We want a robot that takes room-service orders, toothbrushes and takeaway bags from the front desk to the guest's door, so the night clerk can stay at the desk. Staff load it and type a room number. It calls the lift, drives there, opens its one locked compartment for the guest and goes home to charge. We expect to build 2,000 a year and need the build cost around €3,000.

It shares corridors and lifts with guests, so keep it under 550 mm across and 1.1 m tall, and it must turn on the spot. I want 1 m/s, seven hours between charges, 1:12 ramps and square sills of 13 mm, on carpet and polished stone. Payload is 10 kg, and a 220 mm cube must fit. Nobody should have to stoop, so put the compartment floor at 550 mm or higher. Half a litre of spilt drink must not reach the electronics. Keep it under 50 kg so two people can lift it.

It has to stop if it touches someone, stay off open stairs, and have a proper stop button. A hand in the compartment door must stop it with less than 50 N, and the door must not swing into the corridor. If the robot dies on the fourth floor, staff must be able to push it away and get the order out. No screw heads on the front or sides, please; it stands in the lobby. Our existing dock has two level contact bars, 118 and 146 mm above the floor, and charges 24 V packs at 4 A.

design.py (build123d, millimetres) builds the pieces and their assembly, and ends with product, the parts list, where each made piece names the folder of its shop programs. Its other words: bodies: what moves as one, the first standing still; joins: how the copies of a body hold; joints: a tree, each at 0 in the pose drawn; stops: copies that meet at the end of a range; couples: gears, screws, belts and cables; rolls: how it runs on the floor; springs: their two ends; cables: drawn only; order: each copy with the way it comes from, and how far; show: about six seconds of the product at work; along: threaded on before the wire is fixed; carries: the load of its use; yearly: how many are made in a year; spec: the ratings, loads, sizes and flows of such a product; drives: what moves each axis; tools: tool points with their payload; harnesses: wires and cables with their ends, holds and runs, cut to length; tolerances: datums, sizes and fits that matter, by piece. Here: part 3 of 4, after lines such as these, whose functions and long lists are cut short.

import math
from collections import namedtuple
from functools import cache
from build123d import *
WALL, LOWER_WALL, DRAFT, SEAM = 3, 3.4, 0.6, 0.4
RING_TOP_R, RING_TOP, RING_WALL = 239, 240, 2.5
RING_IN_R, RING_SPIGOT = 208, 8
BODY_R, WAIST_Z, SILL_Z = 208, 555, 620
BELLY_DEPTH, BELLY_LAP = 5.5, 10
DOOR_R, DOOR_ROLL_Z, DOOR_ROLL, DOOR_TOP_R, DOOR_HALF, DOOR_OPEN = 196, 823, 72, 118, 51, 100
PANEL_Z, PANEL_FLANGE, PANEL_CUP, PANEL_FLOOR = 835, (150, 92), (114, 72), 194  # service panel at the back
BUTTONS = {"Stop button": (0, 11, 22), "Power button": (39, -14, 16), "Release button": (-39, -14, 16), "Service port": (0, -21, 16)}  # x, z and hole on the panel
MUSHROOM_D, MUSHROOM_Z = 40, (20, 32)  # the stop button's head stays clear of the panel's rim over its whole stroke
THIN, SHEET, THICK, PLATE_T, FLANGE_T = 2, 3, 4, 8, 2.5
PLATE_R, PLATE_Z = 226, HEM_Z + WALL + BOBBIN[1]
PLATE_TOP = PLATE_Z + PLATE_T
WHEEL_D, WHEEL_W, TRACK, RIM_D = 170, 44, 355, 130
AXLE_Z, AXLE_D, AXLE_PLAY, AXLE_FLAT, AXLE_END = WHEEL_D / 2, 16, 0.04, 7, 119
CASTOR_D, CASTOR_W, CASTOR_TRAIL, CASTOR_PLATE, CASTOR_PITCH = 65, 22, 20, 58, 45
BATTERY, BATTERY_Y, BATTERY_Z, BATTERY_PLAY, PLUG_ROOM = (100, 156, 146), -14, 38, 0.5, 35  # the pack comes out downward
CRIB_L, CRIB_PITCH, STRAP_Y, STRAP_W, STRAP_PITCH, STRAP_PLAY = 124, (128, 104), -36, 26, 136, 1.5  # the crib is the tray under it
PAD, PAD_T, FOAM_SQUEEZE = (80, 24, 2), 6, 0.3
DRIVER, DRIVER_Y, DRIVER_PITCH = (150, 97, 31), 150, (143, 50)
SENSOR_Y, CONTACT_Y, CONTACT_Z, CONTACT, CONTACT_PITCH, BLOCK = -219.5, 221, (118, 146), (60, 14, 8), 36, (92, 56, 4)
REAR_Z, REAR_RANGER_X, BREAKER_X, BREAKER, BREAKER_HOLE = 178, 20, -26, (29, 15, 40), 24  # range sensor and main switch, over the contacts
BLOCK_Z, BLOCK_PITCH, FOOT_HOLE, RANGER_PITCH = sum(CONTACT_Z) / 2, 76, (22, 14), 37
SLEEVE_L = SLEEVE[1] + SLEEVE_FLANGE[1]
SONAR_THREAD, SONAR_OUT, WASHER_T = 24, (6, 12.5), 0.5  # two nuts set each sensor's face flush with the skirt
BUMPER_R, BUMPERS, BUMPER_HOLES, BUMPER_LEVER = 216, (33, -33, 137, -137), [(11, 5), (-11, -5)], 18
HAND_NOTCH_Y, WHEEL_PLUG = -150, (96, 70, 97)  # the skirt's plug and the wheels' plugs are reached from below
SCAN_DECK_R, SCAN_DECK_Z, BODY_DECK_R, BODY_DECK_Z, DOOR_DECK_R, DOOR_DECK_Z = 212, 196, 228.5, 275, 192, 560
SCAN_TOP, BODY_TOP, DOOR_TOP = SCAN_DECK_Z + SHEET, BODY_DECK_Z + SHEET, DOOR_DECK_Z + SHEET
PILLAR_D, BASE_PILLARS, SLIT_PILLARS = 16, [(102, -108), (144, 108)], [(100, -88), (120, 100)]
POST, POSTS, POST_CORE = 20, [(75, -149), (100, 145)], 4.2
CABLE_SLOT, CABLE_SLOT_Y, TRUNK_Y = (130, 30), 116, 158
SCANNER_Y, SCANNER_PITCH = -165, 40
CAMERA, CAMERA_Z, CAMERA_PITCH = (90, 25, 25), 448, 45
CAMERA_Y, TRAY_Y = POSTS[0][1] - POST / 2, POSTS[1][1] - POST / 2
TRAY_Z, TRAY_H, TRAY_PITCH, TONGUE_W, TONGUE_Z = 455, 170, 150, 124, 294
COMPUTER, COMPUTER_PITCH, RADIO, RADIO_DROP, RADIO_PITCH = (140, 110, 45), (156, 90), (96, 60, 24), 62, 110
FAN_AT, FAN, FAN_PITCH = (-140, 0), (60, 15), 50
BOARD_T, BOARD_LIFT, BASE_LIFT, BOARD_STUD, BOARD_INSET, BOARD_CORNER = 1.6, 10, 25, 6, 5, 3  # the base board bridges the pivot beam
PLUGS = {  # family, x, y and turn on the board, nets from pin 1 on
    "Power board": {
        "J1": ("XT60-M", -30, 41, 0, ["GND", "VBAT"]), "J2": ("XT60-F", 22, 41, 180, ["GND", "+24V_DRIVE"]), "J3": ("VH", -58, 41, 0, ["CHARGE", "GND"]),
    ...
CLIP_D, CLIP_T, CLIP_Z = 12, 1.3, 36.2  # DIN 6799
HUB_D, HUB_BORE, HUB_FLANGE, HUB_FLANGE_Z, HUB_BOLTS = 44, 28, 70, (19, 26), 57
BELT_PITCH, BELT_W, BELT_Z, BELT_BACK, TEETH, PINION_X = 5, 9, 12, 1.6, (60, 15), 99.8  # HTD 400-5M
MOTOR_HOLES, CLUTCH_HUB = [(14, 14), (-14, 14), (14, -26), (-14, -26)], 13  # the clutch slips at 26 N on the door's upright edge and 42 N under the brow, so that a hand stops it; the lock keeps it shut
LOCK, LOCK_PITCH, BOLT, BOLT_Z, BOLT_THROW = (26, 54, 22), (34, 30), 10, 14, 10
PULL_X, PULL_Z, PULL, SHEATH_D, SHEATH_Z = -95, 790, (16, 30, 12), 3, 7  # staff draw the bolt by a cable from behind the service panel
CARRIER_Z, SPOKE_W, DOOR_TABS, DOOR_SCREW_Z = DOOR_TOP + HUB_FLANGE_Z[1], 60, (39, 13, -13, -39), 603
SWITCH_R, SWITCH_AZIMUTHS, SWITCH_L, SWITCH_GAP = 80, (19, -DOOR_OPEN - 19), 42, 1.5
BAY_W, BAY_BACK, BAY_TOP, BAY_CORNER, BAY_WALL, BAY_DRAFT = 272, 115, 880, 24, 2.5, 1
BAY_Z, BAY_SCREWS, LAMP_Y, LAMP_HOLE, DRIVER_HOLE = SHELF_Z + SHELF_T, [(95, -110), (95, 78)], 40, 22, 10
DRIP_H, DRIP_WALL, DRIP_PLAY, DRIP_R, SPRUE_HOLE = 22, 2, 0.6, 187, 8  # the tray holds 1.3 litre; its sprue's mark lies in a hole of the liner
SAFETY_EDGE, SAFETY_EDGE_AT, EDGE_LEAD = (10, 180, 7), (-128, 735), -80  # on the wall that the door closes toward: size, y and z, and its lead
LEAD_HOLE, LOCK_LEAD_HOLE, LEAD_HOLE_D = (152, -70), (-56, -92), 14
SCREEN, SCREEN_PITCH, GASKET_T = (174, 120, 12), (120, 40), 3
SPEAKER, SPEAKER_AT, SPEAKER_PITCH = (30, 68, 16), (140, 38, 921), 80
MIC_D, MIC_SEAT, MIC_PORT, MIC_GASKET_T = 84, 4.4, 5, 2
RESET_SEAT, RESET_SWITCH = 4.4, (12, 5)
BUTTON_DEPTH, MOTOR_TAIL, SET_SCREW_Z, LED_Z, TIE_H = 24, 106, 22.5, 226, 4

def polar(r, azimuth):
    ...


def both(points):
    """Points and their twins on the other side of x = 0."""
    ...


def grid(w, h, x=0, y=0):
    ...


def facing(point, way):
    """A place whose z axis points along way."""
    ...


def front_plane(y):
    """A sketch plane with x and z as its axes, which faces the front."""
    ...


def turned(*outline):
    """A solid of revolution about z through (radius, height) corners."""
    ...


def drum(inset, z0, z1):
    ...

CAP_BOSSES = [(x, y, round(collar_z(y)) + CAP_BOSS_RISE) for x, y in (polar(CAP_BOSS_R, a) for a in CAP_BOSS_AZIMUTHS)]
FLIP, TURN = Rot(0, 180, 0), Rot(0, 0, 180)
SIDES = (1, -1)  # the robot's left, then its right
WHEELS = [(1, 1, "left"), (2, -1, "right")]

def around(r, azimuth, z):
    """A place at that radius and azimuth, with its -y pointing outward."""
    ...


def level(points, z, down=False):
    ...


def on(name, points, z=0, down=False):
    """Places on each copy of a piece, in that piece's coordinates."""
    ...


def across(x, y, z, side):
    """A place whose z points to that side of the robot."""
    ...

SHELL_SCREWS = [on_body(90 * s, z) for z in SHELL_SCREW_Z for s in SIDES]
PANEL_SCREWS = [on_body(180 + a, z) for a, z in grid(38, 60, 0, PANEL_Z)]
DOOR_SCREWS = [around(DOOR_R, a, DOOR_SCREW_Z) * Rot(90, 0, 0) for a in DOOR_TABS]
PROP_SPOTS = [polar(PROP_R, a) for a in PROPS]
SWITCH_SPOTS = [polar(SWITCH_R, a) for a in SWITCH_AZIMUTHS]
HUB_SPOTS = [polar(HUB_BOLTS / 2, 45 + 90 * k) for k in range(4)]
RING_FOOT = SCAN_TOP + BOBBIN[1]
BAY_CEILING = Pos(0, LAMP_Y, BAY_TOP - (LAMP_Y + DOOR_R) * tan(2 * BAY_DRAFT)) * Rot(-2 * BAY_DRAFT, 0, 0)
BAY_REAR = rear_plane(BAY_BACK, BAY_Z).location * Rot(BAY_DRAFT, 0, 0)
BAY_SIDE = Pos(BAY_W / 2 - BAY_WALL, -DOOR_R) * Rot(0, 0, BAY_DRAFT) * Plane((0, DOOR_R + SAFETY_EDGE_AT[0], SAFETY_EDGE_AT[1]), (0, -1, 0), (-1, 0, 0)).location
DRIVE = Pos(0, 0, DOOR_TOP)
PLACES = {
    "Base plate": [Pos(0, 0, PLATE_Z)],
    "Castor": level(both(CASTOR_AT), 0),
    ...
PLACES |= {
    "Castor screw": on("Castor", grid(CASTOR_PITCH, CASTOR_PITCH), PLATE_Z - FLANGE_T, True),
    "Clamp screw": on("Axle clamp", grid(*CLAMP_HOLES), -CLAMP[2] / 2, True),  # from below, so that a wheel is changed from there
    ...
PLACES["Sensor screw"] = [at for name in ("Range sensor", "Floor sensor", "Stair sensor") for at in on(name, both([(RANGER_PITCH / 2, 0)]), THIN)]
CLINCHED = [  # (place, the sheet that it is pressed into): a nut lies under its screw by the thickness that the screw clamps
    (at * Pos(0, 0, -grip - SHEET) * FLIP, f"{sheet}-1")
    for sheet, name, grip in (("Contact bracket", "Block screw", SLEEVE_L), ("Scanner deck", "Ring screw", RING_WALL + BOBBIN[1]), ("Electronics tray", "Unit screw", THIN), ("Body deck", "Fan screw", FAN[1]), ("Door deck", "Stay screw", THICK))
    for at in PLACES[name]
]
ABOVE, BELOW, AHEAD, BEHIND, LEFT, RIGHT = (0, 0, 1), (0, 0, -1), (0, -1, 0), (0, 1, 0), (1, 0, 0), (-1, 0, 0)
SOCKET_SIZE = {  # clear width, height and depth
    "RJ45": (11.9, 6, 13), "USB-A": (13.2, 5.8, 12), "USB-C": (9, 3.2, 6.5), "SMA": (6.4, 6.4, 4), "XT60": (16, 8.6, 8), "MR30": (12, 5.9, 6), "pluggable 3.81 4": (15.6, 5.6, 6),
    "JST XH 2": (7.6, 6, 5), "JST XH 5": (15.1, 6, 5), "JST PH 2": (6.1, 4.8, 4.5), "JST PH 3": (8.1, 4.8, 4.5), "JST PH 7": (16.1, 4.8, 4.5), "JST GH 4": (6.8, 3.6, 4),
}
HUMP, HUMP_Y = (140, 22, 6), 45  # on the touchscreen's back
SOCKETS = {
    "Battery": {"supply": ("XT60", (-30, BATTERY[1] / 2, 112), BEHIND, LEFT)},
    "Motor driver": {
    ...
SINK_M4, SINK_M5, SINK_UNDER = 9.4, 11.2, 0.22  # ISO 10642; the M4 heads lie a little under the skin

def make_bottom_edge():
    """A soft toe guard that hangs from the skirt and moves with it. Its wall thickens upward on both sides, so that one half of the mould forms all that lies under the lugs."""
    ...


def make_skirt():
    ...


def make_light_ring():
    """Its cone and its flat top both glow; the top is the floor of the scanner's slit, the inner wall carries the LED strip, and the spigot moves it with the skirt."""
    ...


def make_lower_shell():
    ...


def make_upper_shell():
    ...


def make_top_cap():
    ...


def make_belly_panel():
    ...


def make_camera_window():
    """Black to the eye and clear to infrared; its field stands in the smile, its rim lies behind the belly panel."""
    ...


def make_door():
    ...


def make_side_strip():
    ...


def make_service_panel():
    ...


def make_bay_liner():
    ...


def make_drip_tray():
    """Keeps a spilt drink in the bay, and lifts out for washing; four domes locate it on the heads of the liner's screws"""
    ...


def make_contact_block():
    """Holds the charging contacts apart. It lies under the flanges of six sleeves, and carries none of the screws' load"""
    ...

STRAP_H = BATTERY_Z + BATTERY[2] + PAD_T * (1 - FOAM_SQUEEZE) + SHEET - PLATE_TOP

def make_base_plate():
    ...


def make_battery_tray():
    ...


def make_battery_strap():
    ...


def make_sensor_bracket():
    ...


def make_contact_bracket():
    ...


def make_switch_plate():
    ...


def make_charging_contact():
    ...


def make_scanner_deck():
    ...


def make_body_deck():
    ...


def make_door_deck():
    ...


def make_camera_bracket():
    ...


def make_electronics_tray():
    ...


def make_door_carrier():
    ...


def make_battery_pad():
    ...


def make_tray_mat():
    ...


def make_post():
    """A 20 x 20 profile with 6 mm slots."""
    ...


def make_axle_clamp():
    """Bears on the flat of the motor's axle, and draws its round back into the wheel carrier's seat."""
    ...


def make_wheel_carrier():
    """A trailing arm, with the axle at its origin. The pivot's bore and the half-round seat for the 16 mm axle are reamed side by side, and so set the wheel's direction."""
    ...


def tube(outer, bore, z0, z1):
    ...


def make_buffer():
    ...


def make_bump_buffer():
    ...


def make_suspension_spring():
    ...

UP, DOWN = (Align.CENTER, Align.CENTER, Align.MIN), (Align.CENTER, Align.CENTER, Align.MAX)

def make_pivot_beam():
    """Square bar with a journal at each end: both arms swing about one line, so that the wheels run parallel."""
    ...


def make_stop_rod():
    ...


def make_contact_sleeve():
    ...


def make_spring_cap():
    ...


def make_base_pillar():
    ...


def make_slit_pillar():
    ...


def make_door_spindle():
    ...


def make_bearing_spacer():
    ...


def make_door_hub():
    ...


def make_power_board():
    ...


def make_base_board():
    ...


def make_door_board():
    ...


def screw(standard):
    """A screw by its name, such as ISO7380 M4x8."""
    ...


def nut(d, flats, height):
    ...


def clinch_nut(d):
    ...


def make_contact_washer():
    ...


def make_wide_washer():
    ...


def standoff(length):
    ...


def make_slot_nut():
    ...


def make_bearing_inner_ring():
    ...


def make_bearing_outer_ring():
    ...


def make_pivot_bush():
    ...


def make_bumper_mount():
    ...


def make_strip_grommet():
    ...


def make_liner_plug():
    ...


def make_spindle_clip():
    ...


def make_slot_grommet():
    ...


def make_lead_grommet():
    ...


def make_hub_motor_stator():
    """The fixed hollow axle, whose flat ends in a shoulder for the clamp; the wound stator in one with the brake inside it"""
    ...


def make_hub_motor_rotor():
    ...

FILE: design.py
def make_tyre():
    with BuildPart() as p:
        with BuildSketch() as s:
            with Locations((0, RIM_D / 2)):
                Rectangle(WHEEL_W, (WHEEL_D - RIM_D) / 2, align=(Align.CENTER, Align.MIN))
            fillet(s.vertices().group_by(Axis.Y)[-1], 12)
            with Locations(*both([(6, WHEEL_D / 2)])):
                Rectangle(2, 4, mode=Mode.SUBTRACT)
        revolve(axis=Axis.X)
    return p.part


RACE_Z = PLATE_Z - 8


def make_castor_plate():
    with BuildPart() as p:
        with BuildSketch(Plane.XY.offset(PLATE_Z)):
            RectangleRounded(CASTOR_PLATE, CASTOR_PLATE, 5)
            with GridLocations(CASTOR_PITCH, CASTOR_PITCH, 2, 2):
                Circle(2.8, mode=Mode.SUBTRACT)
        extrude(amount=-FLANGE_T)
        add(turned((0, PLATE_Z - 1), (17, PLATE_Z - 1), (17, RACE_Z), (6, RACE_Z), (6, RACE_Z - 6.1), (9, RACE_Z - 6.1), (9, RACE_Z - 8), (0, RACE_Z - 8)))
    return p.part


def make_castor_fork():
    with BuildPart() as p:
        add(tube(38, 12.1, RACE_Z - 6.05, RACE_Z - 0.03))
        for side in SIDES:
            with BuildSketch(Plane.YZ.offset(side * (CASTOR_W / 2 + 0.2))):
                Polygon((-13, RACE_Z - 5), (CASTOR_TRAIL - 6, CASTOR_D / 2 - 3), (CASTOR_TRAIL + 6.5, CASTOR_D / 2 + 2), (14, RACE_Z - 5), align=None)
                with Locations((CASTOR_TRAIL, CASTOR_D / 2)):
                    Circle(7)
            extrude(amount=side * 2.5)
        with Locations((0, CASTOR_TRAIL, CASTOR_D / 2)):
            Cylinder(3, CASTOR_W + 7, rotation=(0, 90, 0))
    return p.part


def make_castor_wheel():
    with BuildPart() as p:
        with Locations((0, CASTOR_TRAIL, CASTOR_D / 2)):
            Cylinder(CASTOR_D / 2, CASTOR_W, rotation=(0, 90, 0))
            fillet(p.edges().filter_by(GeomType.CIRCLE), 4)
            Cylinder(3.03, CASTOR_W, rotation=(0, 90, 0), mode=Mode.SUBTRACT)
    return p.part


def sockets(unit):
    """The hollows of a unit's sockets."""
    hollows = []
    for plug, at, out, row in SOCKETS[unit].values():
        w, h, depth = SOCKET_SIZE[plug]
        with BuildPart() as p:
            with BuildSketch(Plane(at, row, out)):
                Circle(w / 2) if plug == "SMA" else SlotOverall(w, h) if plug == "USB-C" else Rectangle(w, h)
                if plug == "XT60":
                    with Locations(*both([(3.6, 0)])):
                        Circle(1.75, mode=Mode.SUBTRACT)
            extrude(amount=-depth)
        hollows.append(p.part)
    return hollows


def cased(size, flange, holes, hole_d, t=THIN, fins=0, unit=None):
    """A boxed unit on a mounting flange."""
    with BuildPart() as p:
        with BuildSketch():
            RectangleRounded(*size[:2], 2)
        extrude(amount=size[2])
        with BuildSketch():
            RectangleRounded(*flange, 2.5)
            with Locations(*holes):
                Circle(hole_d / 2, mode=Mode.SUBTRACT)
        extrude(amount=t)
        if fins:
            with BuildSketch(Plane.XY.offset(size[2])):
                with GridLocations(8, 0, fins, 1):
                    Rectangle(5, size[1])
            extrude(amount=-10, mode=Mode.SUBTRACT)
        if unit:
            add(sockets(unit), mode=Mode.SUBTRACT)
    return p.part


def make_battery():
    with BuildPart() as p:
        Box(*BATTERY, align=UP)
        fillet(p.edges(), 3)
        add(sockets("Battery"), mode=Mode.SUBTRACT)
    return p.part


def make_motor_driver():
    return cased((DRIVER[0] - 18, DRIVER[1] - 2, DRIVER[2]), DRIVER[:2], grid(*DRIVER_PITCH), 4.5, FLANGE_T, unit="Motor driver")


def make_computer():
    return cased(COMPUTER, (COMPUTER_PITCH[0] + 12, COMPUTER[1] - 4), grid(*COMPUTER_PITCH), 4.5, fins=16, unit="Computer")


def make_lift_radio():
    return cased(RADIO, (RADIO_PITCH + 12, 30), both([(RADIO_PITCH / 2, 0)]), 4.5, unit="Lift radio")


def make_aerial():
    with BuildPart() as p:
        Box(22, 90, 4, align=UP)
    return p.part


def make_range_sensor():
    with BuildPart() as p:
        add(cased((29.5, 13, 13), (44.5, 7.5), both([(RANGER_PITCH / 2, 0)]), 3.3))
        Box(10, 6.5, 6, align=DOWN)
        add(sockets("Range sensor"), mode=Mode.SUBTRACT)
    return p.part


def make_ultrasonic_sensor():
    with BuildPart() as p:
        add(turned((0, 11), (5, 11), (5, 2), (7.5, 2), (7.5, 0), (6, 0), (6, -SONAR_THREAD), (0, -SONAR_THREAD)))
        add(sockets("Ultrasonic sensor"), mode=Mode.SUBTRACT)
    return p.part


def make_bumper_switch():
    """A miniature snap switch, with its lever on the skirt."""
    with BuildPart() as p:
        with BuildSketch():
            RectangleRounded(28, 16, 2)
            with Locations(*BUMPER_HOLES):
                Circle(1.6, mode=Mode.SUBTRACT)
        extrude(amount=10)
        with BuildSketch(Plane.XY.offset(3)):
            Polygon((9, -7.5), (7, -7.5), (-11, 0.7 - BUMPER_LEVER), (-10.5, -BUMPER_LEVER), align=None)
        extrude(amount=4.5)
    return p.part


def make_main_switch():
    """Its button stands behind a finger hole in the skirt."""
    with BuildPart() as p:
        Box(*BREAKER, align=DOWN)
        add(turned((0, 0), (6, 0), (6, 10), (4, 10), (4, 17), (0, 17)))
    return p.part


def make_reset_switch():
    d, h = RESET_SWITCH
    return turned((0, -0.3), (1.75, -0.3), (1.75, -1), (2.5, -1), (2.5, 0), (d / 2, 0), (d / 2, -h), (0, -h))


def make_safety_edge():
    w, length, h = SAFETY_EDGE
    with BuildPart() as p:
        Box(w, length, h, align=UP)
        fillet(p.edges().filter_by(Axis.Y).group_by(Axis.Z)[-1], 0.45 * w)
    return p.part


def make_laser_scanner():
    """Its beam lies 47.4 above its foot, in the middle of the slit."""
    with BuildPart() as p:
        with BuildSketch():
            RectangleRounded(50, 50, 4)
        extrude(amount=35)
        add(turned((0, 35), (23, 35), (20, 60), (21.5, 60), (21.5, 70), (0, 70)))
        with GridLocations(SCANNER_PITCH, SCANNER_PITCH, 2, 2):
            Hole(1.5, 7)
    return p.part


def make_depth_camera():
    with BuildPart() as p:
        with BuildSketch():
            SlotOverall(*CAMERA[:2])
        extrude(amount=CAMERA[2])
        with Locations(*both([(CAMERA_PITCH / 2, 0)])):
            Hole(1.5, 6)
        with Locations(*[(x, 0, CAMERA[2]) for x in (-32, -17, 12, 33)]):
            Hole(4.5, 0.6)
        add(sockets("Depth camera"), mode=Mode.SUBTRACT)
    return p.part


def make_led_strip():
    r = lambda z: RING_IN_R + 0.4 * (z - RING_FOOT) / (RING_TOP - RING_WALL - RING_FOOT)
    return turned((r(LED_Z), LED_Z), (r(LED_Z) + 2, LED_Z), (r(LED_Z + 10) + 2, LED_Z + 10), (r(LED_Z + 10), LED_Z + 10))


def make_fan():
    # frame and impeller in one
    with BuildPart() as p:
        with BuildSketch():
            RectangleRounded(FAN[0], FAN[0], 4)
            Circle(FAN[0] / 2 - 2, mode=Mode.SUBTRACT)
            Circle(13)
            with PolarLocations(20, 7):
                Rectangle(19, 1.5, rotation=25)
            with GridLocations(FAN_PITCH, FAN_PITCH, 2, 2):
                Circle(2.25, mode=Mode.SUBTRACT)
        extrude(amount=FAN[1])
    return p.part


def make_door_motor():
    """A 5840 worm gearmotor with an encoder on its tail, hanging under the door deck."""
    with BuildPart() as p:
        with BuildSketch(Plane.XY.offset(-SHEET)):
            with Locations((0, -9)):
                RectangleRounded(40, 58, 4)
        extrude(amount=-35)
        with BuildSketch(front_plane(-38)):
            with Locations((0, -22)):
                Circle(15.5)
        extrude(amount=MOTOR_TAIL - 38)
        with Locations(*[(x, y, -SHEET) for x, y in MOTOR_HOLES]):
            Hole(2, 8)
    return p.part


def d_shaft(d):
    with BuildSketch() as s:
        Circle(d / 2)
        with Locations((d / 2 + 4, 0)):
            Rectangle(10, 10, mode=Mode.SUBTRACT)
    return s.sketch


def make_door_motor_shaft():
    with BuildPart() as p:
        with BuildSketch(Plane.XY.offset(-SHEET)):
            add(d_shaft(8))
        extrude(amount=SHEET + 26)
    return p.part


def pulley_r(teeth):
    return teeth * BELT_PITCH / math.tau - 0.57


def toothed(teeth):
    with BuildSketch() as s:
        Circle(pulley_r(teeth))
        with PolarLocations(pulley_r(teeth) - 0.5, teeth):
            Circle(1.65, mode=Mode.SUBTRACT)
    return s.sketch


def make_door_pulley():
    with BuildPart() as p:
        with BuildSketch(Plane.XY.offset(HUB_FLANGE_Z[0])):
            add(toothed(TEETH[0]))
            Circle(HUB_D / 2, mode=Mode.SUBTRACT)
            with Locations(*HUB_SPOTS):
                Circle(2, mode=Mode.SUBTRACT)
        extrude(amount=2 * (BELT_Z - HUB_FLANGE_Z[0]))
    return p.part


def make_clutch_hub():
    """Fast on the motor's shaft. Its nut and disc springs pinch the pulley between two friction discs; drawn in one with them"""
    low, high = (BELT_Z + side * (BELT_W / 2 + 2) for side in (-1, 1))
    with BuildPart() as p:
        add(turned((0, 1.5), (12, 1.5), (12, low), (CLUTCH_HUB / 2, low), (CLUTCH_HUB / 2, high), (12, high), (12, high + 1), (8.5, high + 1), (8.5, SET_SCREW_Z + 4), (0, SET_SCREW_Z + 4)))
        with Locations((0, 0, SET_SCREW_Z)):
            Cylinder(2, 10, rotation=(0, 90, 0), align=UP, mode=Mode.SUBTRACT)
        extrude(d_shaft(8.02), amount=40, both=True, mode=Mode.SUBTRACT)
    return p.part


def make_motor_pulley():
    with BuildPart() as p:
        with BuildSketch(Plane.XY.offset(BELT_Z)):
            add(toothed(TEETH[1]))
        extrude(amount=BELT_W / 2 + 1, both=True)
        with Locations(*[(0, 0, BELT_Z + side * (BELT_W / 2 + 1.5)) for side in SIDES]):
            Cylinder(14, 1)
        Hole(CLUTCH_HUB / 2 + 0.02)
    return p.part


def make_door_belt():
    # its back only: the teeth that lie in the pulleys' grooves are left out
    large, small = map(pulley_r, TEETH)
    lean = math.degrees(math.asin((large - small) / PINION_X))
    with BuildPart() as p:
        for grow, mode in ((BELT_BACK, Mode.ADD), (0.02, Mode.SUBTRACT)):
            a, b = Vector(polar(large + grow, lean)), Vector(polar(small + grow, lean)) + (PINION_X, 0)
            with BuildSketch(Plane.XY.offset(BELT_Z)):
                with BuildLine():
                    ThreePointArc(a, (-large - grow, 0), (a.X, -a.Y))
                    ThreePointArc(b, (PINION_X + small + grow, 0), (b.X, -b.Y))
                    mirror(Line(a, b), Plane.XZ)
                make_face()
            extrude(amount=BELT_W / 2, both=True, mode=mode)
    return p.part

def make_door_lock():
    """The case of a solenoid lock: a spring throws the bolt, and the coil or the release cable draws it."""
    with BuildPart() as p:
        add(cased(LOCK, (LOCK_PITCH[0] + 8, LOCK_PITCH[1] + 10), grid(*LOCK_PITCH), 3.4))
        with Locations(facing((0, -LOCK[1] / 2, BOLT_Z), BEHIND)):
            Box(BOLT + 0.1, BOLT + 0.1, 2 * BOLT_THROW, align=UP, mode=Mode.SUBTRACT)
            with Locations((0, 0, 2 * BOLT_THROW)):
                Box(BOLT + 3.1, BOLT + 3.1, BOLT_THROW + SHEET, align=UP, mode=Mode.SUBTRACT)
    return p.part


def make_door_bolt():
    """The closing door's striker pushes it back by its bevel; the collar at its tail ends the throw."""
    r, tip = BOLT / 2, -LOCK[1] / 2 - BOLT_THROW
    with BuildPart() as p:
        with BuildSketch(Plane.XY.offset(BOLT_Z)):
            Polygon((r - 1, tip), (r, tip), (r, tip + 3 * BOLT_THROW), (-r, tip + 3 * BOLT_THROW), (-r, tip + BOLT - 1), align=None)
        extrude(amount=r, both=True)
        with Locations(facing((0, tip + 3 * BOLT_THROW, BOLT_Z), BEHIND)):
            Box(BOLT + 3, BOLT + 3, SHEET, align=UP)
    return p.part


def make_release_pull():
    """Holds the end of the cable's sheath; the knob is on its wire."""
    with BuildPart() as p:
        Box(*PULL, align=UP)
        with Locations(facing((0, PULL[1] / 2, SHEATH_Z), BEHIND)):
            add(turned((0, 0), (1.5, 0), (1.5, 8), (5, 10), (5, 14), (0, 14)))
    return p.part


def make_cable_clip():
    with BuildPart() as p:
        Box(14, 14, 1.5, align=UP)
        Box(SHEATH_D + 3, 8, SHEATH_Z + SHEATH_D / 2, align=UP)
        with Locations((0, 0, SHEATH_Z)):
            Cylinder(SHEATH_D / 2, 8, rotation=(90, 0, 0), mode=Mode.SUBTRACT)
            Box(0.8 * SHEATH_D, 8, SHEATH_D, align=UP, mode=Mode.SUBTRACT)
    return p.part


def make_end_switch():
    return turned((0, 0), (4, 0), (4, -SWITCH_L), (0, -SWITCH_L))


def make_sill_felt():
    """As the door squeezes it."""
    with BuildPart() as p:
        add(drum(BELLY_DEPTH + WALL, SILL_Z - 9, SILL_Z - 1))
        with BuildSketch():
            Polygon((0, 0), polar(400, -40), polar(400, 40), align=None)
            Circle(DOOR_R, mode=Mode.SUBTRACT)
        extrude(amount=SILL_Z, mode=Mode.INTERSECT)
    return p.part


def make_bay_lamp():
    return turned((0, -4), (LAMP_HOLE / 2 - 0.2, -4), (LAMP_HOLE / 2 - 0.2, 0), (18, 0), (18, 8), (0, 8))


def make_touchscreen():
    with BuildPart() as p:
        with BuildSketch():
            RectangleRounded(*SCREEN[:2], 3)
        extrude(amount=SCREEN[2])
        with GridLocations(*SCREEN_PITCH, 2, 2):
            Hole(1.5, 5)
        with Locations((0, HUMP_Y)):
            Box(*HUMP, align=DOWN)
        add(sockets("Touchscreen"), mode=Mode.SUBTRACT)
    return p.part


def make_speaker():
    with BuildPart() as p:
        add(cased(SPEAKER, (12, SPEAKER_PITCH + 10), [(0, side * SPEAKER_PITCH / 2) for side in SIDES], 3.4), rotation=(0, 180, 0))
        with BuildSketch():
            SlotOverall(50, 22, rotation=90)
        extrude(amount=-1.5, mode=Mode.SUBTRACT)
    return p.part


def make_microphone_array():
    with BuildPart() as p:
        Cylinder(MIC_D / 2, BOARD_T, align=DOWN)
        with Locations((0, MIC_D / 2 - 14, -BOARD_T)):
            Box(12, 8, 5, align=DOWN)
        add(sockets("Microphone array"), mode=Mode.SUBTRACT)
    return p.part


def panel_button(d, head, height, depth):
    return turned((0, height), (head / 2 - 1, height), (head / 2, height - 1), (head / 2, 0), (d / 2, 0), (d / 2, -12), (d / 2 - 1, -12), (d / 2 - 1, -depth), (0, -depth))


def make_stop_button():
    r, (low, top) = MUSHROOM_D / 2, MUSHROOM_Z
    with BuildPart() as p:
        add(panel_button(22, 28, 5, BUTTON_DEPTH))
        add(turned((0, 5), (9, 5), (9, low), (r, low), (r, top - 5), (r - 6, top - 1.5), (0, top)))
    return p.part


def make_push_button():
    with BuildPart() as p:
        add(panel_button(16, 19, 2.5, BUTTON_DEPTH))
        add(sockets("Power button"), mode=Mode.SUBTRACT)
    return p.part


def make_service_port():
    with BuildPart() as p:
        add(panel_button(16, 19, 2.5, 16))
        add(sockets("Service port"), mode=Mode.SUBTRACT)
    return p.part


# ---- Wiring
# Rails, all from the power board:
#   VBAT         battery, 24 V, 12 A, through the main switch beside the pack, a 16 A breaker; charged at 4 A from the rear contacts
#                through a 7.5 A fuse and diodes; the base board reads the contacts' voltage, and so knows that the robot has docked
#   +24V_DRIVE   15 A fuse and relays K1 and K2 in series, 8 A; a diode across each relay leads braking current back to the pack
#   +24V         5 A fuse, to the three converters and the brakes; the power button switches the converters, and so drops relays and brakes
#   +24V_BRAKE   from +24V through a 0.75 A resettable fuse, 0.42 A: holds the wheels' spring brakes off, through two transistors in series,
#                or, to push the robot by hand, through the release button for as long as that is held
#   +24V_DOOR    from +24V_DRIVE through a 1.5 A resettable fuse: door motor and bay lamp
#   +12V_PC      step-down converter and 2.6 A resettable fuse, 1.7 A: computer (which feeds camera and radio over USB)
#   +12V         3 A step-down converter and 2 A resettable fuse, 1.1 A: scanner, fan, LED strip, relay coils, the logic of motor driver and door board
#   +12V_HEAD    the same converter and a 2 A resettable fuse of its own, 0.5 A, or 1.15 A at full volume: touchscreen, speakers, microphones
#   +5V          step-down converter and 1.1 A resettable fuse, 0.5 A: base board and its sensors
# The stop button has two closed contacts, A to +12V and B to ground. A feeds the motor driver's stop input, at which it brakes at 1.5 m/s2, or at 0.6 m/s2 down a ramp, for 1 s at most.
# Each contact has a timer of its own, which 1.1 s later drops one relay and one of the brakes' transistors: either alone cuts the motors of wheels and door,
# and applies the brakes. The base board reads both contacts and the link between the relays, and enables the drives only if they agree and no relay is welded.
# What drives or reads each unit, and its harness:
#   hub motors with their Hall sensors and encoders: motor driver (Left motor, Right motor, Wheel loom), on CAN (Signal loom); their brakes: power board (the same)
#   door motor and encoder, lock and its bolt switch, end switches, safety edge, bay lamp, stair sensors: door board (a lead each, Stair loom), on CAN (Door bus)
#   ultrasonic, range and floor sensors, bumper switches: base board (Skirt loom, a loom to each corner), on CAN (Signal loom); LED strip: base board (Signal loom, Strip lead)
#   scanner, camera, radio, touchscreen: computer (Scanner loom, Camera cable, Radio cable, Screen loom and Head tail)
#   speakers, microphones, reset switch, service port: touchscreen (a lead each)
#   stop, power and release buttons, fan: power board (Button loom, Fan lead)
MOUNTS = []  # (place, the copy that it sticks to)
CHASSIS_DONE, RING_ON, BODY_ON = "Setting screw-1", "Ring screw-1", "Pillar screw-9"
CHASSIS_OPEN, DECK_OPEN = {"after": CHASSIS_DONE}, {"after": RING_ON}  # plugged or tied before the next deck covers it; the loom's free end goes up through that deck's slot
SIGNAL_COLOURS = ["yellow", "green", "white", "blue", "orange", "violet", "grey", "brown", "pink", "turquoise"]


def tie(host, at, normal, along, d):
    """A cable tie round a bundle d across, on a mount of its own."""
    normal, along = Vector(normal).normalized(), Vector(along).normalized()
    MOUNTS.append((Plane(at, along.cross(normal), normal).location, host))
    return {"tie": f"Tie mount-{len(MOUNTS)}", "at": tuple(Vector(at) + normal * (TIE_H + d / 2)), "along": tuple(along)}


def tongue_tie(x, d):
    return tie("Electronics tray-1", (x, TRAY_Y - SHEET, TONGUE_Z + 10), AHEAD, ABOVE, d)


def tray_tie(x, z, d):
    return tie("Electronics tray-1", (x, TRAY_Y, z), BEHIND, ABOVE, d)


def liner_tie(x, z, d):
    back = Plane(BAY_REAR * Pos(-x, z - BAY_Z))
    return tie("Bay liner-1", back.origin, back.z_dir, back.y_dir, d)


def end(on, by, at, out, row=LEFT, **more):
    return {"on": on, "by": by, "at": tuple(at), "out": tuple(out), "row": tuple(row), **more}


def end_at(on, by, place, **more):
    """An end that leaves along the z axis of a place."""
    plane = Plane(place)
    return end(on, by, plane.origin, plane.z_dir, plane.x_dir, **more)


def behind(name, k, by, depth, **more):
    """An end on the back of a unit."""
    return end_at(f"{name}-{k}", by, PLACES[name][k - 1] * Pos(0, 0, -depth) * FLIP, **more)


def plug_in(unit, key, k=1):
    by, at, out, row = SOCKETS[unit][key]
    return end_at(f"{unit}-{k}", by, PLACES[unit][k - 1] * Plane(at, row, out).location, keyed="a label with the unit's name")


def socket(board, ref):
    return {"board": f"{board} board-1", "ref": ref, "keyed": "a label with the socket's number"}


def wires(board, ref, to, size, amps, start="board", pins=None):
    """A wire from each pin of a board's plug to the next pin of the other end; only supply, ground and loads carry the amps."""
    nets, colours, listed = PLUGS[f"{board} board"][ref][-1], iter(SIGNAL_COLOURS), []
    for k, pin in enumerate(pins or range(1, len(nets) + 1), 1):
        net = nets[pin - 1]
        colour = "black" if net == "GND" else "red" if net.startswith("+") or net in ("VBAT", "CHARGE") else next(colours)
        listed.append([net, f"{start}.{pin}", f"{to}.{k}", f"{size} {colour}", amps if colour in ("red", "black") or net in ("MOTOR_A", "MOTOR_B", "LOCK", "BRAKE_OFF") else 0.04])
    return listed


def harness(name, after, ends, holds, runs, wires=(), cables=()):
    return {"name": name, "after": after, "ends": ends, "holds": holds, "runs": runs, "wires": list(wires), "cables": list(cables)}


def lead(name, after, board, ref, unit, size, amps, *way, cover="twisted", **holds):
    """The wires from one unit to one plug."""
    return harness(name, after, {"unit": unit, "board": socket(board, ref)}, holds, [covered(cover, "unit", *way, "board")], wires(board, ref, "unit", size, amps))


def covered(cover, *way):
    return {"via": list(way), "cover": cover}


def cable(kind, d, start, to, amps=0.1):
    return {"kind": kind, "d": d, "from": start, "to": to, "amps": amps}


def wheel_wires(hand):
    """Net, wire and amps of each pin of a wheel's plug, and the plug that the wire goes on to."""
    signals = zip(("5V", "0V", "HALL_U", "HALL_V", "HALL_W", "ENCODER_A", "ENCODER_B"), ["red", "black", *SIGNAL_COLOURS])
    return [*[(f"{hand.upper()}_{net}", f"AWG18 silicone {colour}", 7, f"{hand} phases.{pin}") for pin, (net, colour) in enumerate(zip("UVW", ("yellow", "green", "blue")), 1)],
            *[(net, f"AWG22 silicone {colour}", 0.21, f"board.{pin + (hand == 'right')}") for pin, net, colour in ((1, "+24V_BRAKE", "red"), (3, "BRAKE", "brown"))],
            *[(f"{hand.upper()}_{net}", f"AWG28 silicone {colour}", 0.05, f"{hand} sensors.{pin}") for pin, (net, colour) in enumerate(signals, 1)]]


def wheel_plug(s, way, mate):
    return {"by": "Mini-Fit 2x6", "at": (s * WHEEL_PLUG[0], *WHEEL_PLUG[1:]), "out": way, "row": LEFT, "mates": mate, **CHASSIS_OPEN}


def motor_harness(k, s, hand):
    """Leaves the hollow axle, has a bow for the wheel's travel, and ends over the opening in the base plate, so that it comes out with the wheel."""
    return harness(
        f"{hand.title()} motor", CHASSIS_DONE,
        {"motor": end(f"Hub motor stator-{k}", "mould", (s * AXLE_END, 0, AXLE_Z), (-s, 0, 0), BEHIND), "joint": wheel_plug(s, AHEAD, f"Wheel loom.{hand} joint")},
        {}, [covered("sleeve", "motor", 85, (s * 90, 22, 88), "joint")],
        [[net, f"motor.{pin}", f"joint.{pin}", wire, amps] for pin, (net, wire, amps, _) in enumerate(wheel_wires(hand), 1)])


def wheel_loom():
    ends, runs = {"board": socket("Power", "J13")}, [covered("twisted", "lid", 225, (8, CABLE_SLOT_Y, 185), (35, 110, 275), "t", 95, "board")]
    holds = {"lid": lid_tie(0, 145, AHEAD, 4), "t": tie("Body deck-1", (54, 72, BODY_TOP), ABOVE, (0.6, -1, 0), 4)}
    for k, s, hand in WHEELS:
        ends |= {f"{hand} joint": wheel_plug(s, BEHIND, f"{hand.title()} motor.joint"), **{f"{hand} {key}": plug_in("Motor driver", f"{key} {k}") | CHASSIS_OPEN for key in ("phases", "sensors")}}
        holds[hand] = tie("Base plate-1", (s * WHEEL_PLUG[0], 110, PLATE_TOP), ABOVE, BEHIND, 7) | CHASSIS_OPEN
        runs += [[f"{hand} joint", 30, hand], [hand, 70, f"{hand} phases"], [hand, 50, f"{hand} sensors"], covered("twisted", hand, 150, (s * 65, 155, 138), "lid")]
    return harness("Wheel loom", BODY_ON, ends, holds, runs,
                   [[net, f"{hand} joint.{pin}", to, wire, amps] for _, _, hand in WHEELS for pin, (net, wire, amps, to) in enumerate(wheel_wires(hand), 1)])


def skirt_loom():
    """The four front sensors share one plug on the base board's underside, which is pulled from below before the skirt comes off."""
    units = {"low sonar": (plug_in("Ultrasonic sensor", "lead", 1), 45, (1, 2, 3, 4)), "low range": (plug_in("Range sensor", "lead", 1), 40, (5, 6, 7)),
             "high range": (plug_in("Range sensor", "lead", 2), 55, (8, 9, 10)), "high sonar": (plug_in("Ultrasonic sensor", "lead", 2), 90, (11, 12, 13, 14))}
    return harness(
        "Skirt loom", "Skirt screw-1", {"board": socket("Base", "J2"), **{key: unit for key, (unit, _, _) in units.items()}},
        {"t": tie("Sensor bracket-1", (-20, SENSOR_Y + SHEET, 104), BEHIND, ABOVE, 5)},
        [covered("twisted", "board", 90, (-10, -185, 76), "t"), *[covered("twisted", "t", length, key) for key, (_, length, _) in units.items()]],
        [wire for key, (_, _, pins) in units.items() for wire in wires("Base", "J2", key, "AWG26", 0.03, pins=pins)])


def corner_loom(name, k, s, floors):
    """A corner's two floor sensors and its bumper switch, whose closed contact lies in series with its neighbour's; it is tied to that corner's pillar."""
    ref, side, (x, y) = f"J{k + 2}", s if k > 2 else -s, both(BASE_PILLARS)[k - 1]
    return harness(
        name, CHASSIS_DONE,
        {"board": socket("Base", ref), **{key: plug_in("Floor sensor", "lead", n) for key, n in zip(("inner", "outer"), floors)},
         "bumper": end_at(f"Bumper switch-{k}", "solder", PLACES["Bumper switch"][k - 1] * across(14 * side, 0, 7, side) * Rot(0, 0, 90), pitch=4)},
        {"p": {"tie": f"Base pillar-{k}", "at": (x, y + math.copysign(PILLAR_D / 2 + 2, y), 145), "along": ABOVE}}, [],
        [wire for key, pins in (("inner", (1, 2, 3)), ("outer", (4, 5, 6)), ("bumper", (7, 8))) for wire in wires("Base", ref, key, "AWG26", 0.03, pins=pins)])


def front_loom(k, s, hand):
    loom = corner_loom(f"Front {hand} loom", k, s, (k, k + 2))
    loom["runs"] = [covered("twisted", "outer", 125, (s * 150, -122, 150), "p", 105, "board"), covered("twisted", "inner", 80, "board"), covered("twisted", "bumper", 110, (s * 88, -182, 135), "board")]
    return loom


def strap_tie(s, z, d):
    return tie("Battery strap-1", (s * (BATTERY[0] / 2 + STRAP_PLAY + SHEET), STRAP_Y, z), (s, 0, 0), AHEAD, d) | CHASSIS_OPEN


def lid_tie(x, y, along, d):
    return tie("Motor driver-1", (x, y, PLATE_TOP + DRIVER[2]), ABOVE, along, d) | CHASSIS_OPEN


def rear_loom(k, s, hand):
    """The right one also serves the range sensor astern."""
    loom = corner_loom(f"Rear {hand} loom", k + 2, s, (k + 6, k + 4))
    loom["holds"] |= {"a": tie("Base plate-1", (s * 66, 52, PLATE_TOP), ABOVE, AHEAD, 4.4), "b": strap_tie(s, 120, 4.4)}
    loom["runs"] = [*[covered("twisted", key, length, "p") for key, length in (("outer", 70), ("inner", 110), ("bumper", 85))], covered("braid", "p", 135, (s * 95, 95, 135), "a", 95, "b", 120, "board")]
    if hand == "right":
        loom["ends"]["range"], loom["holds"]["c"] = plug_in("Range sensor", "lead", 3), lid_tie(-45, 188, RIGHT, 2.6)
        loom["runs"].append(covered("twisted", "range", 135, (22, 175, 150), "c", 145, "p"))
        loom["wires"] += wires("Base", "J6", "range", "AWG26", 0.03, pins=(9, 10, 11))
    return loom


def battery_lead():
    """The plus wire goes through the main switch before it leaves the pack's bay."""
    return harness(
        "Battery lead", BODY_ON,
        {"board": socket("Power", "J1"), "pack": plug_in("Battery", "supply") | CHASSIS_OPEN, "switch": behind("Main switch", 1, "spade 6.3", BREAKER[2], pitch=14) | CHASSIS_OPEN},
        {"y": {"at": (-30, CABLE_SLOT_Y, SCAN_TOP + 6), "along": ABOVE}, "t": tongue_tie(-30, 8.6)},
        [covered("sleeve", "pack", 76, "y"), ["switch", 61, "y"], covered("braid", "y", 105, "t", 150, (-30, 85, 360), "board")],
        [[net, start, to, f"2.5 mm2 silicone {colour}", 12] for net, start, to, colour in (("GND", "board.1", "pack.1", "black"), ("PACK", "pack.2", "switch.1", "red"), ("VBAT", "board.2", "switch.2", "red"))])


def head_plugs(way, mate):
    """The head parts from the body at two inline pairs, in sight and reach behind the service window."""
    return {key: {"by": by, "at": (x, 134, PANEL_Z - 5), "out": way, "row": LEFT, "mates": f"{mate}.{key}", "after": "@head"} for key, by, x in (("supply joint", "JST SM 2", -62), ("data joint", "RJ45", -42))}


def speaker_lead(k, s):
    ends = {"speaker": end_at(f"Speaker-{k}", "lead", PLACES["Speaker"][k - 1] * across(-s * SPEAKER[0] / 2, -16, -7, -s)), "screen": plug_in("Touchscreen", k)}
    return harness(f"Speaker lead {k}", "Head screw-1", ends, {}, [covered("twisted", "speaker", 75, "screen")],
                   [[f"SPEAKER{k}{pole}", f"screen.{pin}", f"speaker.{pin}", f"AWG26 {colour}", 0.8] for pin, pole, colour in ((1, "+", "red"), (2, "-", "black"))])


STRIP_AZIMUTH = 146
HARNESSES = [
    # chassis
    *[loom(*wheel) for loom in (motor_harness, front_loom, rear_loom) for wheel in WHEELS], skirt_loom(),
    # chassis to body
    lead("Strip lead", BODY_ON, "Power", "J14", end_at("LED strip-1", "lead", around(RING_IN_R + 2.8, STRIP_AZIMUTH, LED_Z + 5) * Rot(90, 0, 0), **DECK_OPEN), "AWG24", 0.5,
         75, (*polar(224, STRIP_AZIMUTH), 216), "a", 150, (58, 112, 275), "b", 135, (96, 0, 315),
         a=tie("Scanner deck-1", (*polar(178, STRIP_AZIMUTH), SCAN_TOP), ABOVE, polar(-1, STRIP_AZIMUTH), 3) | DECK_OPEN, b=tie("Body deck-1", (74, 68, BODY_TOP), ABOVE, (0.6, -1, 0), 3)),
    wheel_loom(),
    battery_lead(),
    lead("Drive supply", BODY_ON, "Power", "J2", plug_in("Motor driver", "supply") | CHASSIS_OPEN, "2.5 mm2 silicone", 8,
         190, (22, 118, 235), "t", 150, (22, 85, 360), cover="braid", t=tongue_tie(22, 8.6)),
    harness("Charge lead", BODY_ON,
            {"board": socket("Power", "J3"), **{pole: end(f"Contact screw-{k}", "ring M4", (-CONTACT_PITCH / 2, CONTACT_Y + BLOCK[2] - SLEEVE_L, z), LEFT, AHEAD, **CHASSIS_OPEN) for pole, k, z in zip(("minus", "plus"), (1, 3), CONTACT_Z)}},
            {"y": {"at": (0, 192, 146), "along": (-0.8, -0.5, 0)}, "d": lid_tie(-50, 152, AHEAD, 4.8), "t": tongue_tie(-52, 4.8)},
            [["minus", 46, "y"], ["plus", 34, "y"], covered("twisted", "y", 75, "d", 200, (-51, 119, 205), (-51, 120, 276), "t", 125, (-55, 85, 338), "board")],
            [["CHARGE", "board.1", "plus.1", "AWG18 red", 4], ["GND", "board.2", "minus.1", "AWG18 black", 4]]),
    harness("Signal loom", BODY_ON,
            {"board": socket("Power", "J4"), "control": socket("Power", "J5"), "base": socket("Base", "J1") | CHASSIS_OPEN, "driver": plug_in("Motor driver", "control") | CHASSIS_OPEN},
            {"t": tongue_tie(48, 7), "y": {"at": (48, CABLE_SLOT_Y, 190), "along": BELOW}, "a": strap_tie(1, 160, 6)},
            [["board", 130, (49, 85, 338), "t"], ["control", 150, (64, 80, 345), "t"], covered("braid", "t", 117, "y", 175, (60, 85, 163), "a", 115, "base"), covered("twisted", "y", 68, "driver")],
            wires("Power", "J4", "base", "AWG24", 0.5) + wires("Power", "J5", "driver", "AWG24", 0.1, "control")),
    harness("Scanner loom", BODY_ON,
            {"board": socket("Power", "J6"), "computer": plug_in("Computer", "scanner"), "scanner": end("Laser scanner-1", "mould", (-5, SCANNER_Y + 25, SCAN_TOP + 10), BEHIND, **DECK_OPEN)},
            {**{k: tie("Scanner deck-1", (-5, y, SCAN_TOP), ABOVE, BEHIND, 6) | DECK_OPEN for k, y in (("a", -70), ("b", 60))}, "t": tongue_tie(-5, 6)},
            [covered("braid", "scanner", 72, "a", 132, "b", 135, (-5, 118, 255), "t"), ["t", 80, "computer"], covered("twisted", "t", 125, (-8, 85, 338), "board")],
            wires("Power", "J6", "scanner", "AWG24", 0.35), [cable("Cat6", 3.8, "scanner", "computer")]),
    # body
    lead("Fan lead", "@body frame", "Power", "J11", end("Fan-1", "lead", (FAN_AT[0] + FAN[0] / 2, -14, BODY_TOP + 10), LEFT, BEHIND), "AWG24", 0.1, 55),
    lead("Computer supply", BODY_ON, "Power", "J7", plug_in("Computer", "supply"), "AWG20", 1.7, 145),
    harness("Camera cable", BODY_ON, {"camera": plug_in("Depth camera", "usb"), "computer": plug_in("Computer", "camera")},
            {"a": {"tie": "Post-1", "at": (POSTS[0][0], POSTS[0][1] + POST / 2 + 2, 360), "along": BELOW}, "d": {"tie": "Post-3", "at": (POSTS[1][0] + POST / 2 + 2, POSTS[1][1], 355), "along": ABOVE},
             **{k: tie("Body deck-1", (108, y, BODY_TOP), ABOVE, BEHIND, 4) for k, y in (("b", -55), ("c", 55))}},
            [["camera", 150, (25, -112, 435), "a", 140, "b", 112, "c", 135, "d", 140, (128, 120, 435), "computer"]], cables=[cable("USB cable", 4, "computer", "camera", 0.4)]),
    harness("Radio cable", BODY_ON, {"radio": plug_in("Lift radio", "usb"), "computer": plug_in("Computer", "radio")},
            {"t": {"tie": "Post-3", "at": (POSTS[1][0], TRAY_Y - 2, 340), "along": ABOVE}},
            [["radio", 125, (62, 150, 300), "t", 115, (124, 118, 395), "computer"]], cables=[cable("USB cable", 4, "computer", "radio", 0.4)]),
    # door drive and bay
    lead("Door motor lead", "Post screw-5", "Door", "J2", end("Door motor-1", "lead", (PINION_X, -MOTOR_TAIL, DOOR_TOP - 22), AHEAD), "AWG24", 0.6,
         80, "t", 125, (-20, -80, 515), cover="sleeve", t=tie("Door deck-1", (35, -115, DOOR_DECK_Z), BELOW, RIGHT, 5)),
    *[lead(f"End switch lead {k}", "Post screw-5", "Door", f"J{2 + k}", behind("End switch", k, "lead", SWITCH_L), "AWG26", 0.02, 80) for k in (1, 2)],
    lead("Lock lead", "Post screw-5", "Door", "J8", end_at("Door lock-1", "lead", PLACES["Door lock"][0] * across(-LOCK[0] / 2, 0, BOLT_Z, -1) * Rot(0, 0, 90)), "AWG24", 0.4, 160, (*LOCK_LEAD_HOLE, DOOR_DECK_Z), (-38, -80, 505)),
    harness("Door bus", "Post screw-5", {"board": socket("Power", "J8"), "door": socket("Door", "J1")},
            {k: {"tie": "Post-2", "at": (-POSTS[0][0], POSTS[0][1] + POST / 2 + 2, z), "along": ABOVE} for k, z in (("a", 365), ("b", 470))},
            [covered("twisted", "board", 145, "a", 107, "b", 120, "door")], wires("Power", "J8", "door", "AWG22", 0.8)),
    harness("Stair loom", "Post screw-5", {"board": socket("Door", "J7"), **{key: plug_in("Stair sensor", "lead", k) for k, key in enumerate(("left", "right"), 1)}},
            {"t": tie("Door deck-1", (-45, -122, DOOR_DECK_Z), BELOW, RIGHT, 3.8)},
            [covered("twisted", "left", 130, "t"), covered("twisted", "right", 90, "t"), covered("twisted", "t", 135, (-98, -85, 525), "board")],
            wires("Door", "J7", "left", "AWG26", 0.03, pins=(1, 2, 3)) + wires("Door", "J7", "right", "AWG26", 0.03, pins=(4, 5, 6))),
    lead("Edge lead", "Liner screw-1", "Door", "J6", end_at("Safety edge-1", "lead", BAY_SIDE * Pos(0, EDGE_LEAD) * FLIP * Rot(0, 0, 90)), "AWG26", 0.01,
         29, "a", 180, (*LEAD_HOLE, 600), (*LEAD_HOLE, DOOR_DECK_Z - 4), "b", 120, (115, 42, 554), "c", 125, (10, -20, 522),
         a=tie("Bay liner-1", (BAY_SIDE * Pos(-24, EDGE_LEAD, -BAY_WALL)).position, -Plane(BAY_SIDE).z_dir, -Plane(BAY_SIDE).x_dir, 2.6),
         b=tie("Door deck-1", (140, -10, DOOR_DECK_Z), BELOW, BEHIND, 2.6), c=tie("Door deck-1", (60, 35, DOOR_DECK_Z), BELOW, (-1, -0.6, 0), 2.6)),
    lead("Lamp lead", "Door-1", "Door", "J5", end_at("Bay lamp-1", "lead", BAY_CEILING * Pos(0, 18, 4) * Rot(-90, 0, 0)), "AWG24", 0.04,
         135, (-14, 115, 872), "a", 147, "b", 180, (-19, 156, 570), (-19, 140, 550), "c", 140,
         a=liner_tie(-19, 805, 2.8), b=liner_tie(-19, 660, 2.8), c=tie("Door deck-1", (-22, 95, DOOR_DECK_Z), BELOW, AHEAD, 2.8)),
    harness("Aerial leads", "Door-1",
            {**{f"radio{k}": plug_in("Lift radio", k) for k in (1, 2, 3)},
             **{f"aerial{k}": end_at(f"Aerial-{k}", "mould", at * Pos(0, -45, 2) * Rot(90, 0, 0)) for k, at in enumerate(PLACES["Aerial"], 1)}},
            {"a": tray_tie(0, 520, 3.8), "b": liner_tie(0, 650, 3.8)},
            [["radio1", 91, "a"], ["radio2", 87, "a"], ["radio3", 91, "a"], ["a", 145, (0, 150, 562), "b"], ["b", 120, (36, 134, 690), "aerial1"], ["b", 82, "aerial2"], ["b", 120, (-36, 134, 690), "aerial3"]],
            cables=[cable("coax", 1.8, f"radio{k}", f"aerial{k}") for k in (1, 2, 3)]),
    # head
    harness("Screen loom", "Door-1", {"board": socket("Power", "J9"), "computer": plug_in("Computer", "screen"), **head_plugs(BELOW, "Head tail")},
            {"f": tie("Body deck-1", (-88, 88, BODY_TOP), ABOVE, BEHIND, 3.1), "a": tray_tie(-74, 395, 6), "b": tray_tie(-48, 520, 6), "c": liner_tie(-46, 655, 6), "m": liner_tie(-46, 735, 6)},
            [covered("twisted", "board", 85, (-80, 48, 312), "f", 140, (-78, 128, 320), "a"), ["computer", 200, (-122, 108, 395), (-95, 110, 345), (-76, 138, 355), "a"],
             covered("braid", "a", 133, "b", 150, (-46, 151, 562), "c", 81, "m"), covered("twisted", "m", 110, "supply joint"), ["m", 82, "data joint"]],
            wires("Power", "J9", "supply joint", "AWG22", 1.15), [cable("Cat6", 3.8, "computer", "data joint")]),
    harness("Head tail", "Cap screw-1", {**{key: plug_in("Touchscreen", key) for key in ("supply", "data")}, **head_plugs(ABOVE, "Screen loom")},
            {}, [covered("twisted", "supply", 130, "supply joint"), ["data", 95, "data joint"]],
            wires("Power", "J9", "supply", "AWG22", 1.15, "supply joint"), [cable("Cat6", 3.8, "data joint", "data")]),
    harness("Button loom", "Door-1",
            {"board": socket("Power", "J10"), "safety": socket("Power", "J12"), "stop": behind("Stop button", 1, "spade 2.8", BUTTON_DEPTH, pitch=5),
             "power": plug_in("Power button", "lead"), "release": plug_in("Release button", "lead")},
            {"f": tie("Body deck-1", (88, 78, BODY_TOP), ABOVE, BEHIND, 5), "a": tray_tie(74, 395, 5), "b": tray_tie(48, 520, 5), "c": liner_tie(38, 655, 5), "d": liner_tie(38, 750, 5)},
            [covered("twisted", "board", 115, (85, 25, 320), "f"), covered("twisted", "safety", 130, (90, 15, 320), "f"), covered("braid", "f", 150, (78, 128, 320), "a", 133, "b", 150, (45, 151, 562), "c", 97, "d"),
             *[covered("twisted", "d", length, (x, 130, 835), key) for key, length, x in (("stop", 132, 12), ("power", 150, -12), ("release", 135, 58))]],
            wires("Power", "J12", "stop", "AWG24", 0.04, "safety", (1, 3, 2, 4)) + wires("Power", "J10", "power", "AWG24", 0.04, pins=(1, 2)) + wires("Power", "J10", "release", "AWG24", 0.42, pins=(3, 4))),
    speaker_lead(1, 1), speaker_lead(2, -1),
    harness("Microphone lead", "Head screw-1", {"array": plug_in("Microphone array", "usb"), "screen": plug_in("Touchscreen", "array")},
            {}, [covered("twisted", "array", 80, "screen")],
            [[net, f"screen.{pin}", f"array.{pin}", f"AWG28 {colour}", 0.2] for pin, (net, colour) in enumerate((("VBUS", "red"), ("D-", "white"), ("D+", "green"), ("GND", "black")), 1)]),
    harness("Reset lead", "Head screw-1", {"switch": behind("Reset switch", 1, "lead", RESET_SWITCH[1]), "screen": plug_in("Touchscreen", "reset")},
            {}, [covered("twisted", "switch", 120, "screen")], [[net, f"screen.{pin}", f"switch.{pin}", f"AWG28 {colour}", 0.01] for pin, net, colour in ((1, "RESET", "yellow"), (2, "GND", "black"))]),
    harness("Service cable", "Cap screw-1", {"screen": plug_in("Touchscreen", "service"), "port": plug_in("Service port", "usb")},
            {}, [["screen", 185, (62, 138, 850), (35, 134, 812), "port"]], cables=[cable("USB cable", 3, "screen", "port", 0.5)]),
]


# ---- The pieces
FASTENERS = {
    **{f"{word} screw": "ISO7380 M3x6" for word in ("Sensor", "Board", "Screen", "Panel", "Lock", "Edge")},
    **{f"{word} screw": "ISO7380 M3x8" for word in ("Scanner", "Camera")},
    **{f"{word} screw": "ISO7380 M4x8" for word in ("Tray", "Strap", "Driver", "Foot", "Skirt", "Ring", "Slot", "Unit", "Motor", "Liner", "Door")},
    **{f"{word} screw": "ISO7380 M4x12" for word in ("Block", "Contact", "Setting")},
    **{f"{word} screw": "ISO7380 M6x16" for word in ("Pillar", "Rod", "Pivot")},
    **{f"{word} screw": "ISO7380 M5x12" for word in ("Post", "Prop", "Striker")},
    "Stay screw": "ISO7380 M4x10", "Castor screw": "ISO7380 M5x10", "Base screw": "ISO7380 M6x20",
    "Bumper screw": "ISO4762 M3x14", "Fan screw": "ISO4762 M4x20", "Hub screw": "ISO4762 M4x20", "Clamp screw": "ISO4762 M6x30", "Beam screw": "ISO4762 M6x25",
    "Shell screw": "ISO10642 M4x8", "Shelf screw": "ISO10642 M5x16", "Head screw": "TAPPING 2.9x9.5", "Cap screw": "TAPPING 3.5x13",
}
LOCKS = {  # liquid thread lock only on screws that touch no plastic
    **{f"{word} screw": " with thread lock" for word in ("Castor", "Beam", "Pivot", "Rod", "Clamp", "Setting", "Strap", "Driver", "Base", "Pillar", "Post", "Prop", "Motor", "Lock", "Striker", "Hub", "Slot", "Unit", "Stay")},
    **{f"{word} screw": " with nylon patch lock" for word in ("Tray", "Sensor", "Bumper", "Block", "Contact", "Foot", "Edge", "Skirt", "Scanner", "Ring", "Board", "Camera", "Fan", "Shelf", "Liner", "Door", "Shell", "Screen", "Panel")},
}
PLACES |= {
    "Shell screw": [at * Pos(0, 0, -SINK_UNDER) for at in SHELL_SCREWS],
    "Prop screw": level([(0, 0), *PROP_SPOTS], DOOR_DECK_Z, True),
    "Shelf screw": level([(0, 0), *PROP_SPOTS], BAY_Z),
    "Hub screw": level(HUB_SPOTS, CARRIER_Z + THICK),
    "Liner screw": level(both(BAY_SCREWS), BAY_Z + BAY_WALL),
    "Door screw": DOOR_SCREWS,
    "Cap screw": [Pos(x, y, z - WALL) * FLIP for x, y, z in CAP_BOSSES],
    "Panel insert": PANEL_SCREWS,
    "Panel screw": [at * Pos(0, 0, THIN) for at in PANEL_SCREWS],
    "Switch nut": level(SWITCH_SPOTS, DOOR_DECK_Z, True),
    "Stop button nut": on("Stop button", [(0, 0)], -WALL, True),
    "Button nut": [at for name in list(BUTTONS)[1:] for at in on(name, [(0, 0)], -WALL, True)],
    "Side strip": [Rot(0, 0, 90 * s) for s in SIDES],
    "Door stop": PLACES["Shelf prop"][:2],
    "Tie mount": [at for at, _ in MOUNTS],
    "Clinch nut": [at for at, _ in CLINCHED],
}


def copies(name, piece):
    return [at * piece for at in PLACES[name]]


def screws(name):
    return copies(name, screw(FASTENERS[name]))


if __name__ == "__main__":
    assembly = Compound(children=[
        Location() * make_top_cap(),  # Top cap-1
        Location() * make_upper_shell(),  # Upper shell-1
        Location() * make_lower_shell(),  # Lower shell-1
        Location() * make_belly_panel(),  # Belly panel-1
        Location() * make_camera_window(),  # Camera window-1
        Location() * make_door(),  # Door-1
        *copies("Side strip", make_side_strip()),  # Side strip
        Location() * make_light_ring(),  # Light ring-1
        Location() * make_skirt(),  # Skirt-1
        Location() * make_bottom_edge(),  # Bottom edge-1
        Location() * make_service_panel(),  # Service panel-1
        Location() * make_bay_liner(),  # Bay liner-1
        Location() * make_drip_tray(),  # Drip tray-1
        Pos(0, 0, BAY_Z + BAY_WALL + DRIP_WALL) * make_tray_mat(),  # Tray mat-1
        *copies("Liner plug", make_liner_plug()),  # Liner plug
        *copies("Safety edge", make_safety_edge()),  # Safety edge
        *copies("Strip grommet", make_strip_grommet()),  # Strip grommet
        *copies("Base plate", make_base_plate()),  # Base plate
        *copies("Pivot beam", make_pivot_beam()),  # Pivot beam
        *copies("Wheel carrier", make_wheel_carrier()),  # Wheel carrier
        *copies("Pivot bush", make_pivot_bush()),  # Pivot bush
        *copies("Wide washer", make_wide_washer()),  # Wide washer
        *copies("Axle clamp", make_axle_clamp()),  # Axle clamp
        *copies("Stop rod", make_stop_rod()),  # Stop rod
        *copies("Buffer", make_buffer()),  # Buffer
        *copies("Bump buffer", make_bump_buffer()),  # Bump buffer
        *copies("Suspension spring", make_suspension_spring()),  # Suspension spring
        *copies("Spring cap", make_spring_cap()),  # Spring cap
        *copies("Clinch nut", clinch_nut(4)),  # Clinch nut
        *copies("Hub motor", make_hub_motor_stator()),  # Hub motor stator
        *copies("Hub motor", make_hub_motor_rotor()),  # Hub motor rotor
        *copies("Hub motor", make_tyre()),  # Tyre
        *copies("Castor", make_castor_plate()),  # Castor plate
        *copies("Castor", make_castor_fork()),  # Castor fork
        *copies("Castor", make_castor_wheel()),  # Castor wheel
        Pos(0, BATTERY_Y, BATTERY_Z - THIN) * make_battery_tray(),  # Battery tray-1
        *copies("Battery", make_battery()),  # Battery
        Pos(0, STRAP_Y, PLATE_TOP + STRAP_H - SHEET - PAD_T) * make_battery_pad(),  # Battery pad-1
        Pos(0, STRAP_Y, PLATE_TOP + STRAP_H) * FLIP * make_battery_strap(),  # Battery strap-1
        *copies("Motor driver", make_motor_driver()),  # Motor driver
        *copies("Sensor bracket", make_sensor_bracket()),  # Sensor bracket
        *copies("Ultrasonic sensor", make_ultrasonic_sensor()),  # Ultrasonic sensor
        *copies("Range sensor", make_range_sensor()),  # Range sensor
        *copies("Bumper switch", make_bumper_switch()),  # Bumper switch
        *copies("Switch plate", make_switch_plate()),  # Switch plate
        *copies("Bumper mount", make_bumper_mount()),  # Bumper mount

        *copies("Main switch", make_main_switch()),  # Main switch
        *copies("Lead grommet", make_lead_grommet()),  # Lead grommet
        *copies("Contact bracket", make_contact_bracket()),  # Contact bracket
        *copies("Contact block", make_contact_block()),  # Contact block
        *copies("Charging contact", make_charging_contact()),  # Charging contact
        *copies("Contact sleeve", make_contact_sleeve()),  # Contact sleeve
        *copies("Contact washer", make_contact_washer()),  # Contact washer
        *copies("Floor sensor", make_range_sensor()),  # Floor sensor
        *copies("Sensor nut", nut(12, 18, 6)),  # Sensor nut
        *copies("Base pillar", make_base_pillar()),  # Base pillar
        *copies("Slit pillar", make_slit_pillar()),  # Slit pillar
        *copies("Laser scanner", make_laser_scanner()),  # Laser scanner
        *copies("Slot grommet", make_slot_grommet()),  # Slot grommet
        Pos(0, 0, SCAN_DECK_Z) * make_scanner_deck(),  # Scanner deck-1
        Location() * make_led_strip(),  # LED strip-1
        Pos(0, 0, BODY_DECK_Z) * make_body_deck(),  # Body deck-1
        *copies("Post", make_post()),  # Post
        *copies("Slot nut", make_slot_nut()),  # Slot nut
        *copies("Camera bracket", make_camera_bracket()),  # Camera bracket
        *copies("Depth camera", make_depth_camera()),  # Depth camera
        *copies("Stair sensor", make_range_sensor()),  # Stair sensor
        *copies("Electronics tray", make_electronics_tray()),  # Electronics tray
        *copies("Computer", make_computer()),  # Computer
        *copies("Lift radio", make_lift_radio()),  # Lift radio
        *copies("Fan", make_fan()),  # Fan
        *copies("Power board", make_power_board()),  # Power board
        *copies("Base board", make_base_board()),  # Base board
        *copies("Door board", make_door_board()),  # Door board
        *copies("Board standoff", standoff(BOARD_LIFT)),  # Board standoff
        *copies("Tall standoff", standoff(BASE_LIFT)),  # Tall standoff
        Pos(0, 0, DOOR_DECK_Z) * make_door_deck(),  # Door deck-1
        DRIVE * make_door_spindle(),  # Door spindle-1
        *copies("Door bearing", make_bearing_inner_ring()),  # Bearing inner ring
        *copies("Door bearing", make_bearing_outer_ring()),  # Bearing outer ring
        DRIVE * Pos(0, 0, CLIP_Z) * make_spindle_clip(),  # Spindle clip-1
        DRIVE * make_bearing_spacer(),  # Bearing spacer-1
        DRIVE * make_door_hub(),  # Door hub-1
        DRIVE * make_door_pulley(),  # Door pulley-1
        DRIVE * make_door_belt(),  # Door belt-1
        Pos(0, 0, CARRIER_Z) * make_door_carrier(),  # Door carrier-1
        *copies("Door motor", make_door_motor_shaft()),  # Door motor shaft
        *copies("Door motor", make_clutch_hub()),  # Clutch hub
        *copies("Door motor", make_motor_pulley()),  # Motor pulley
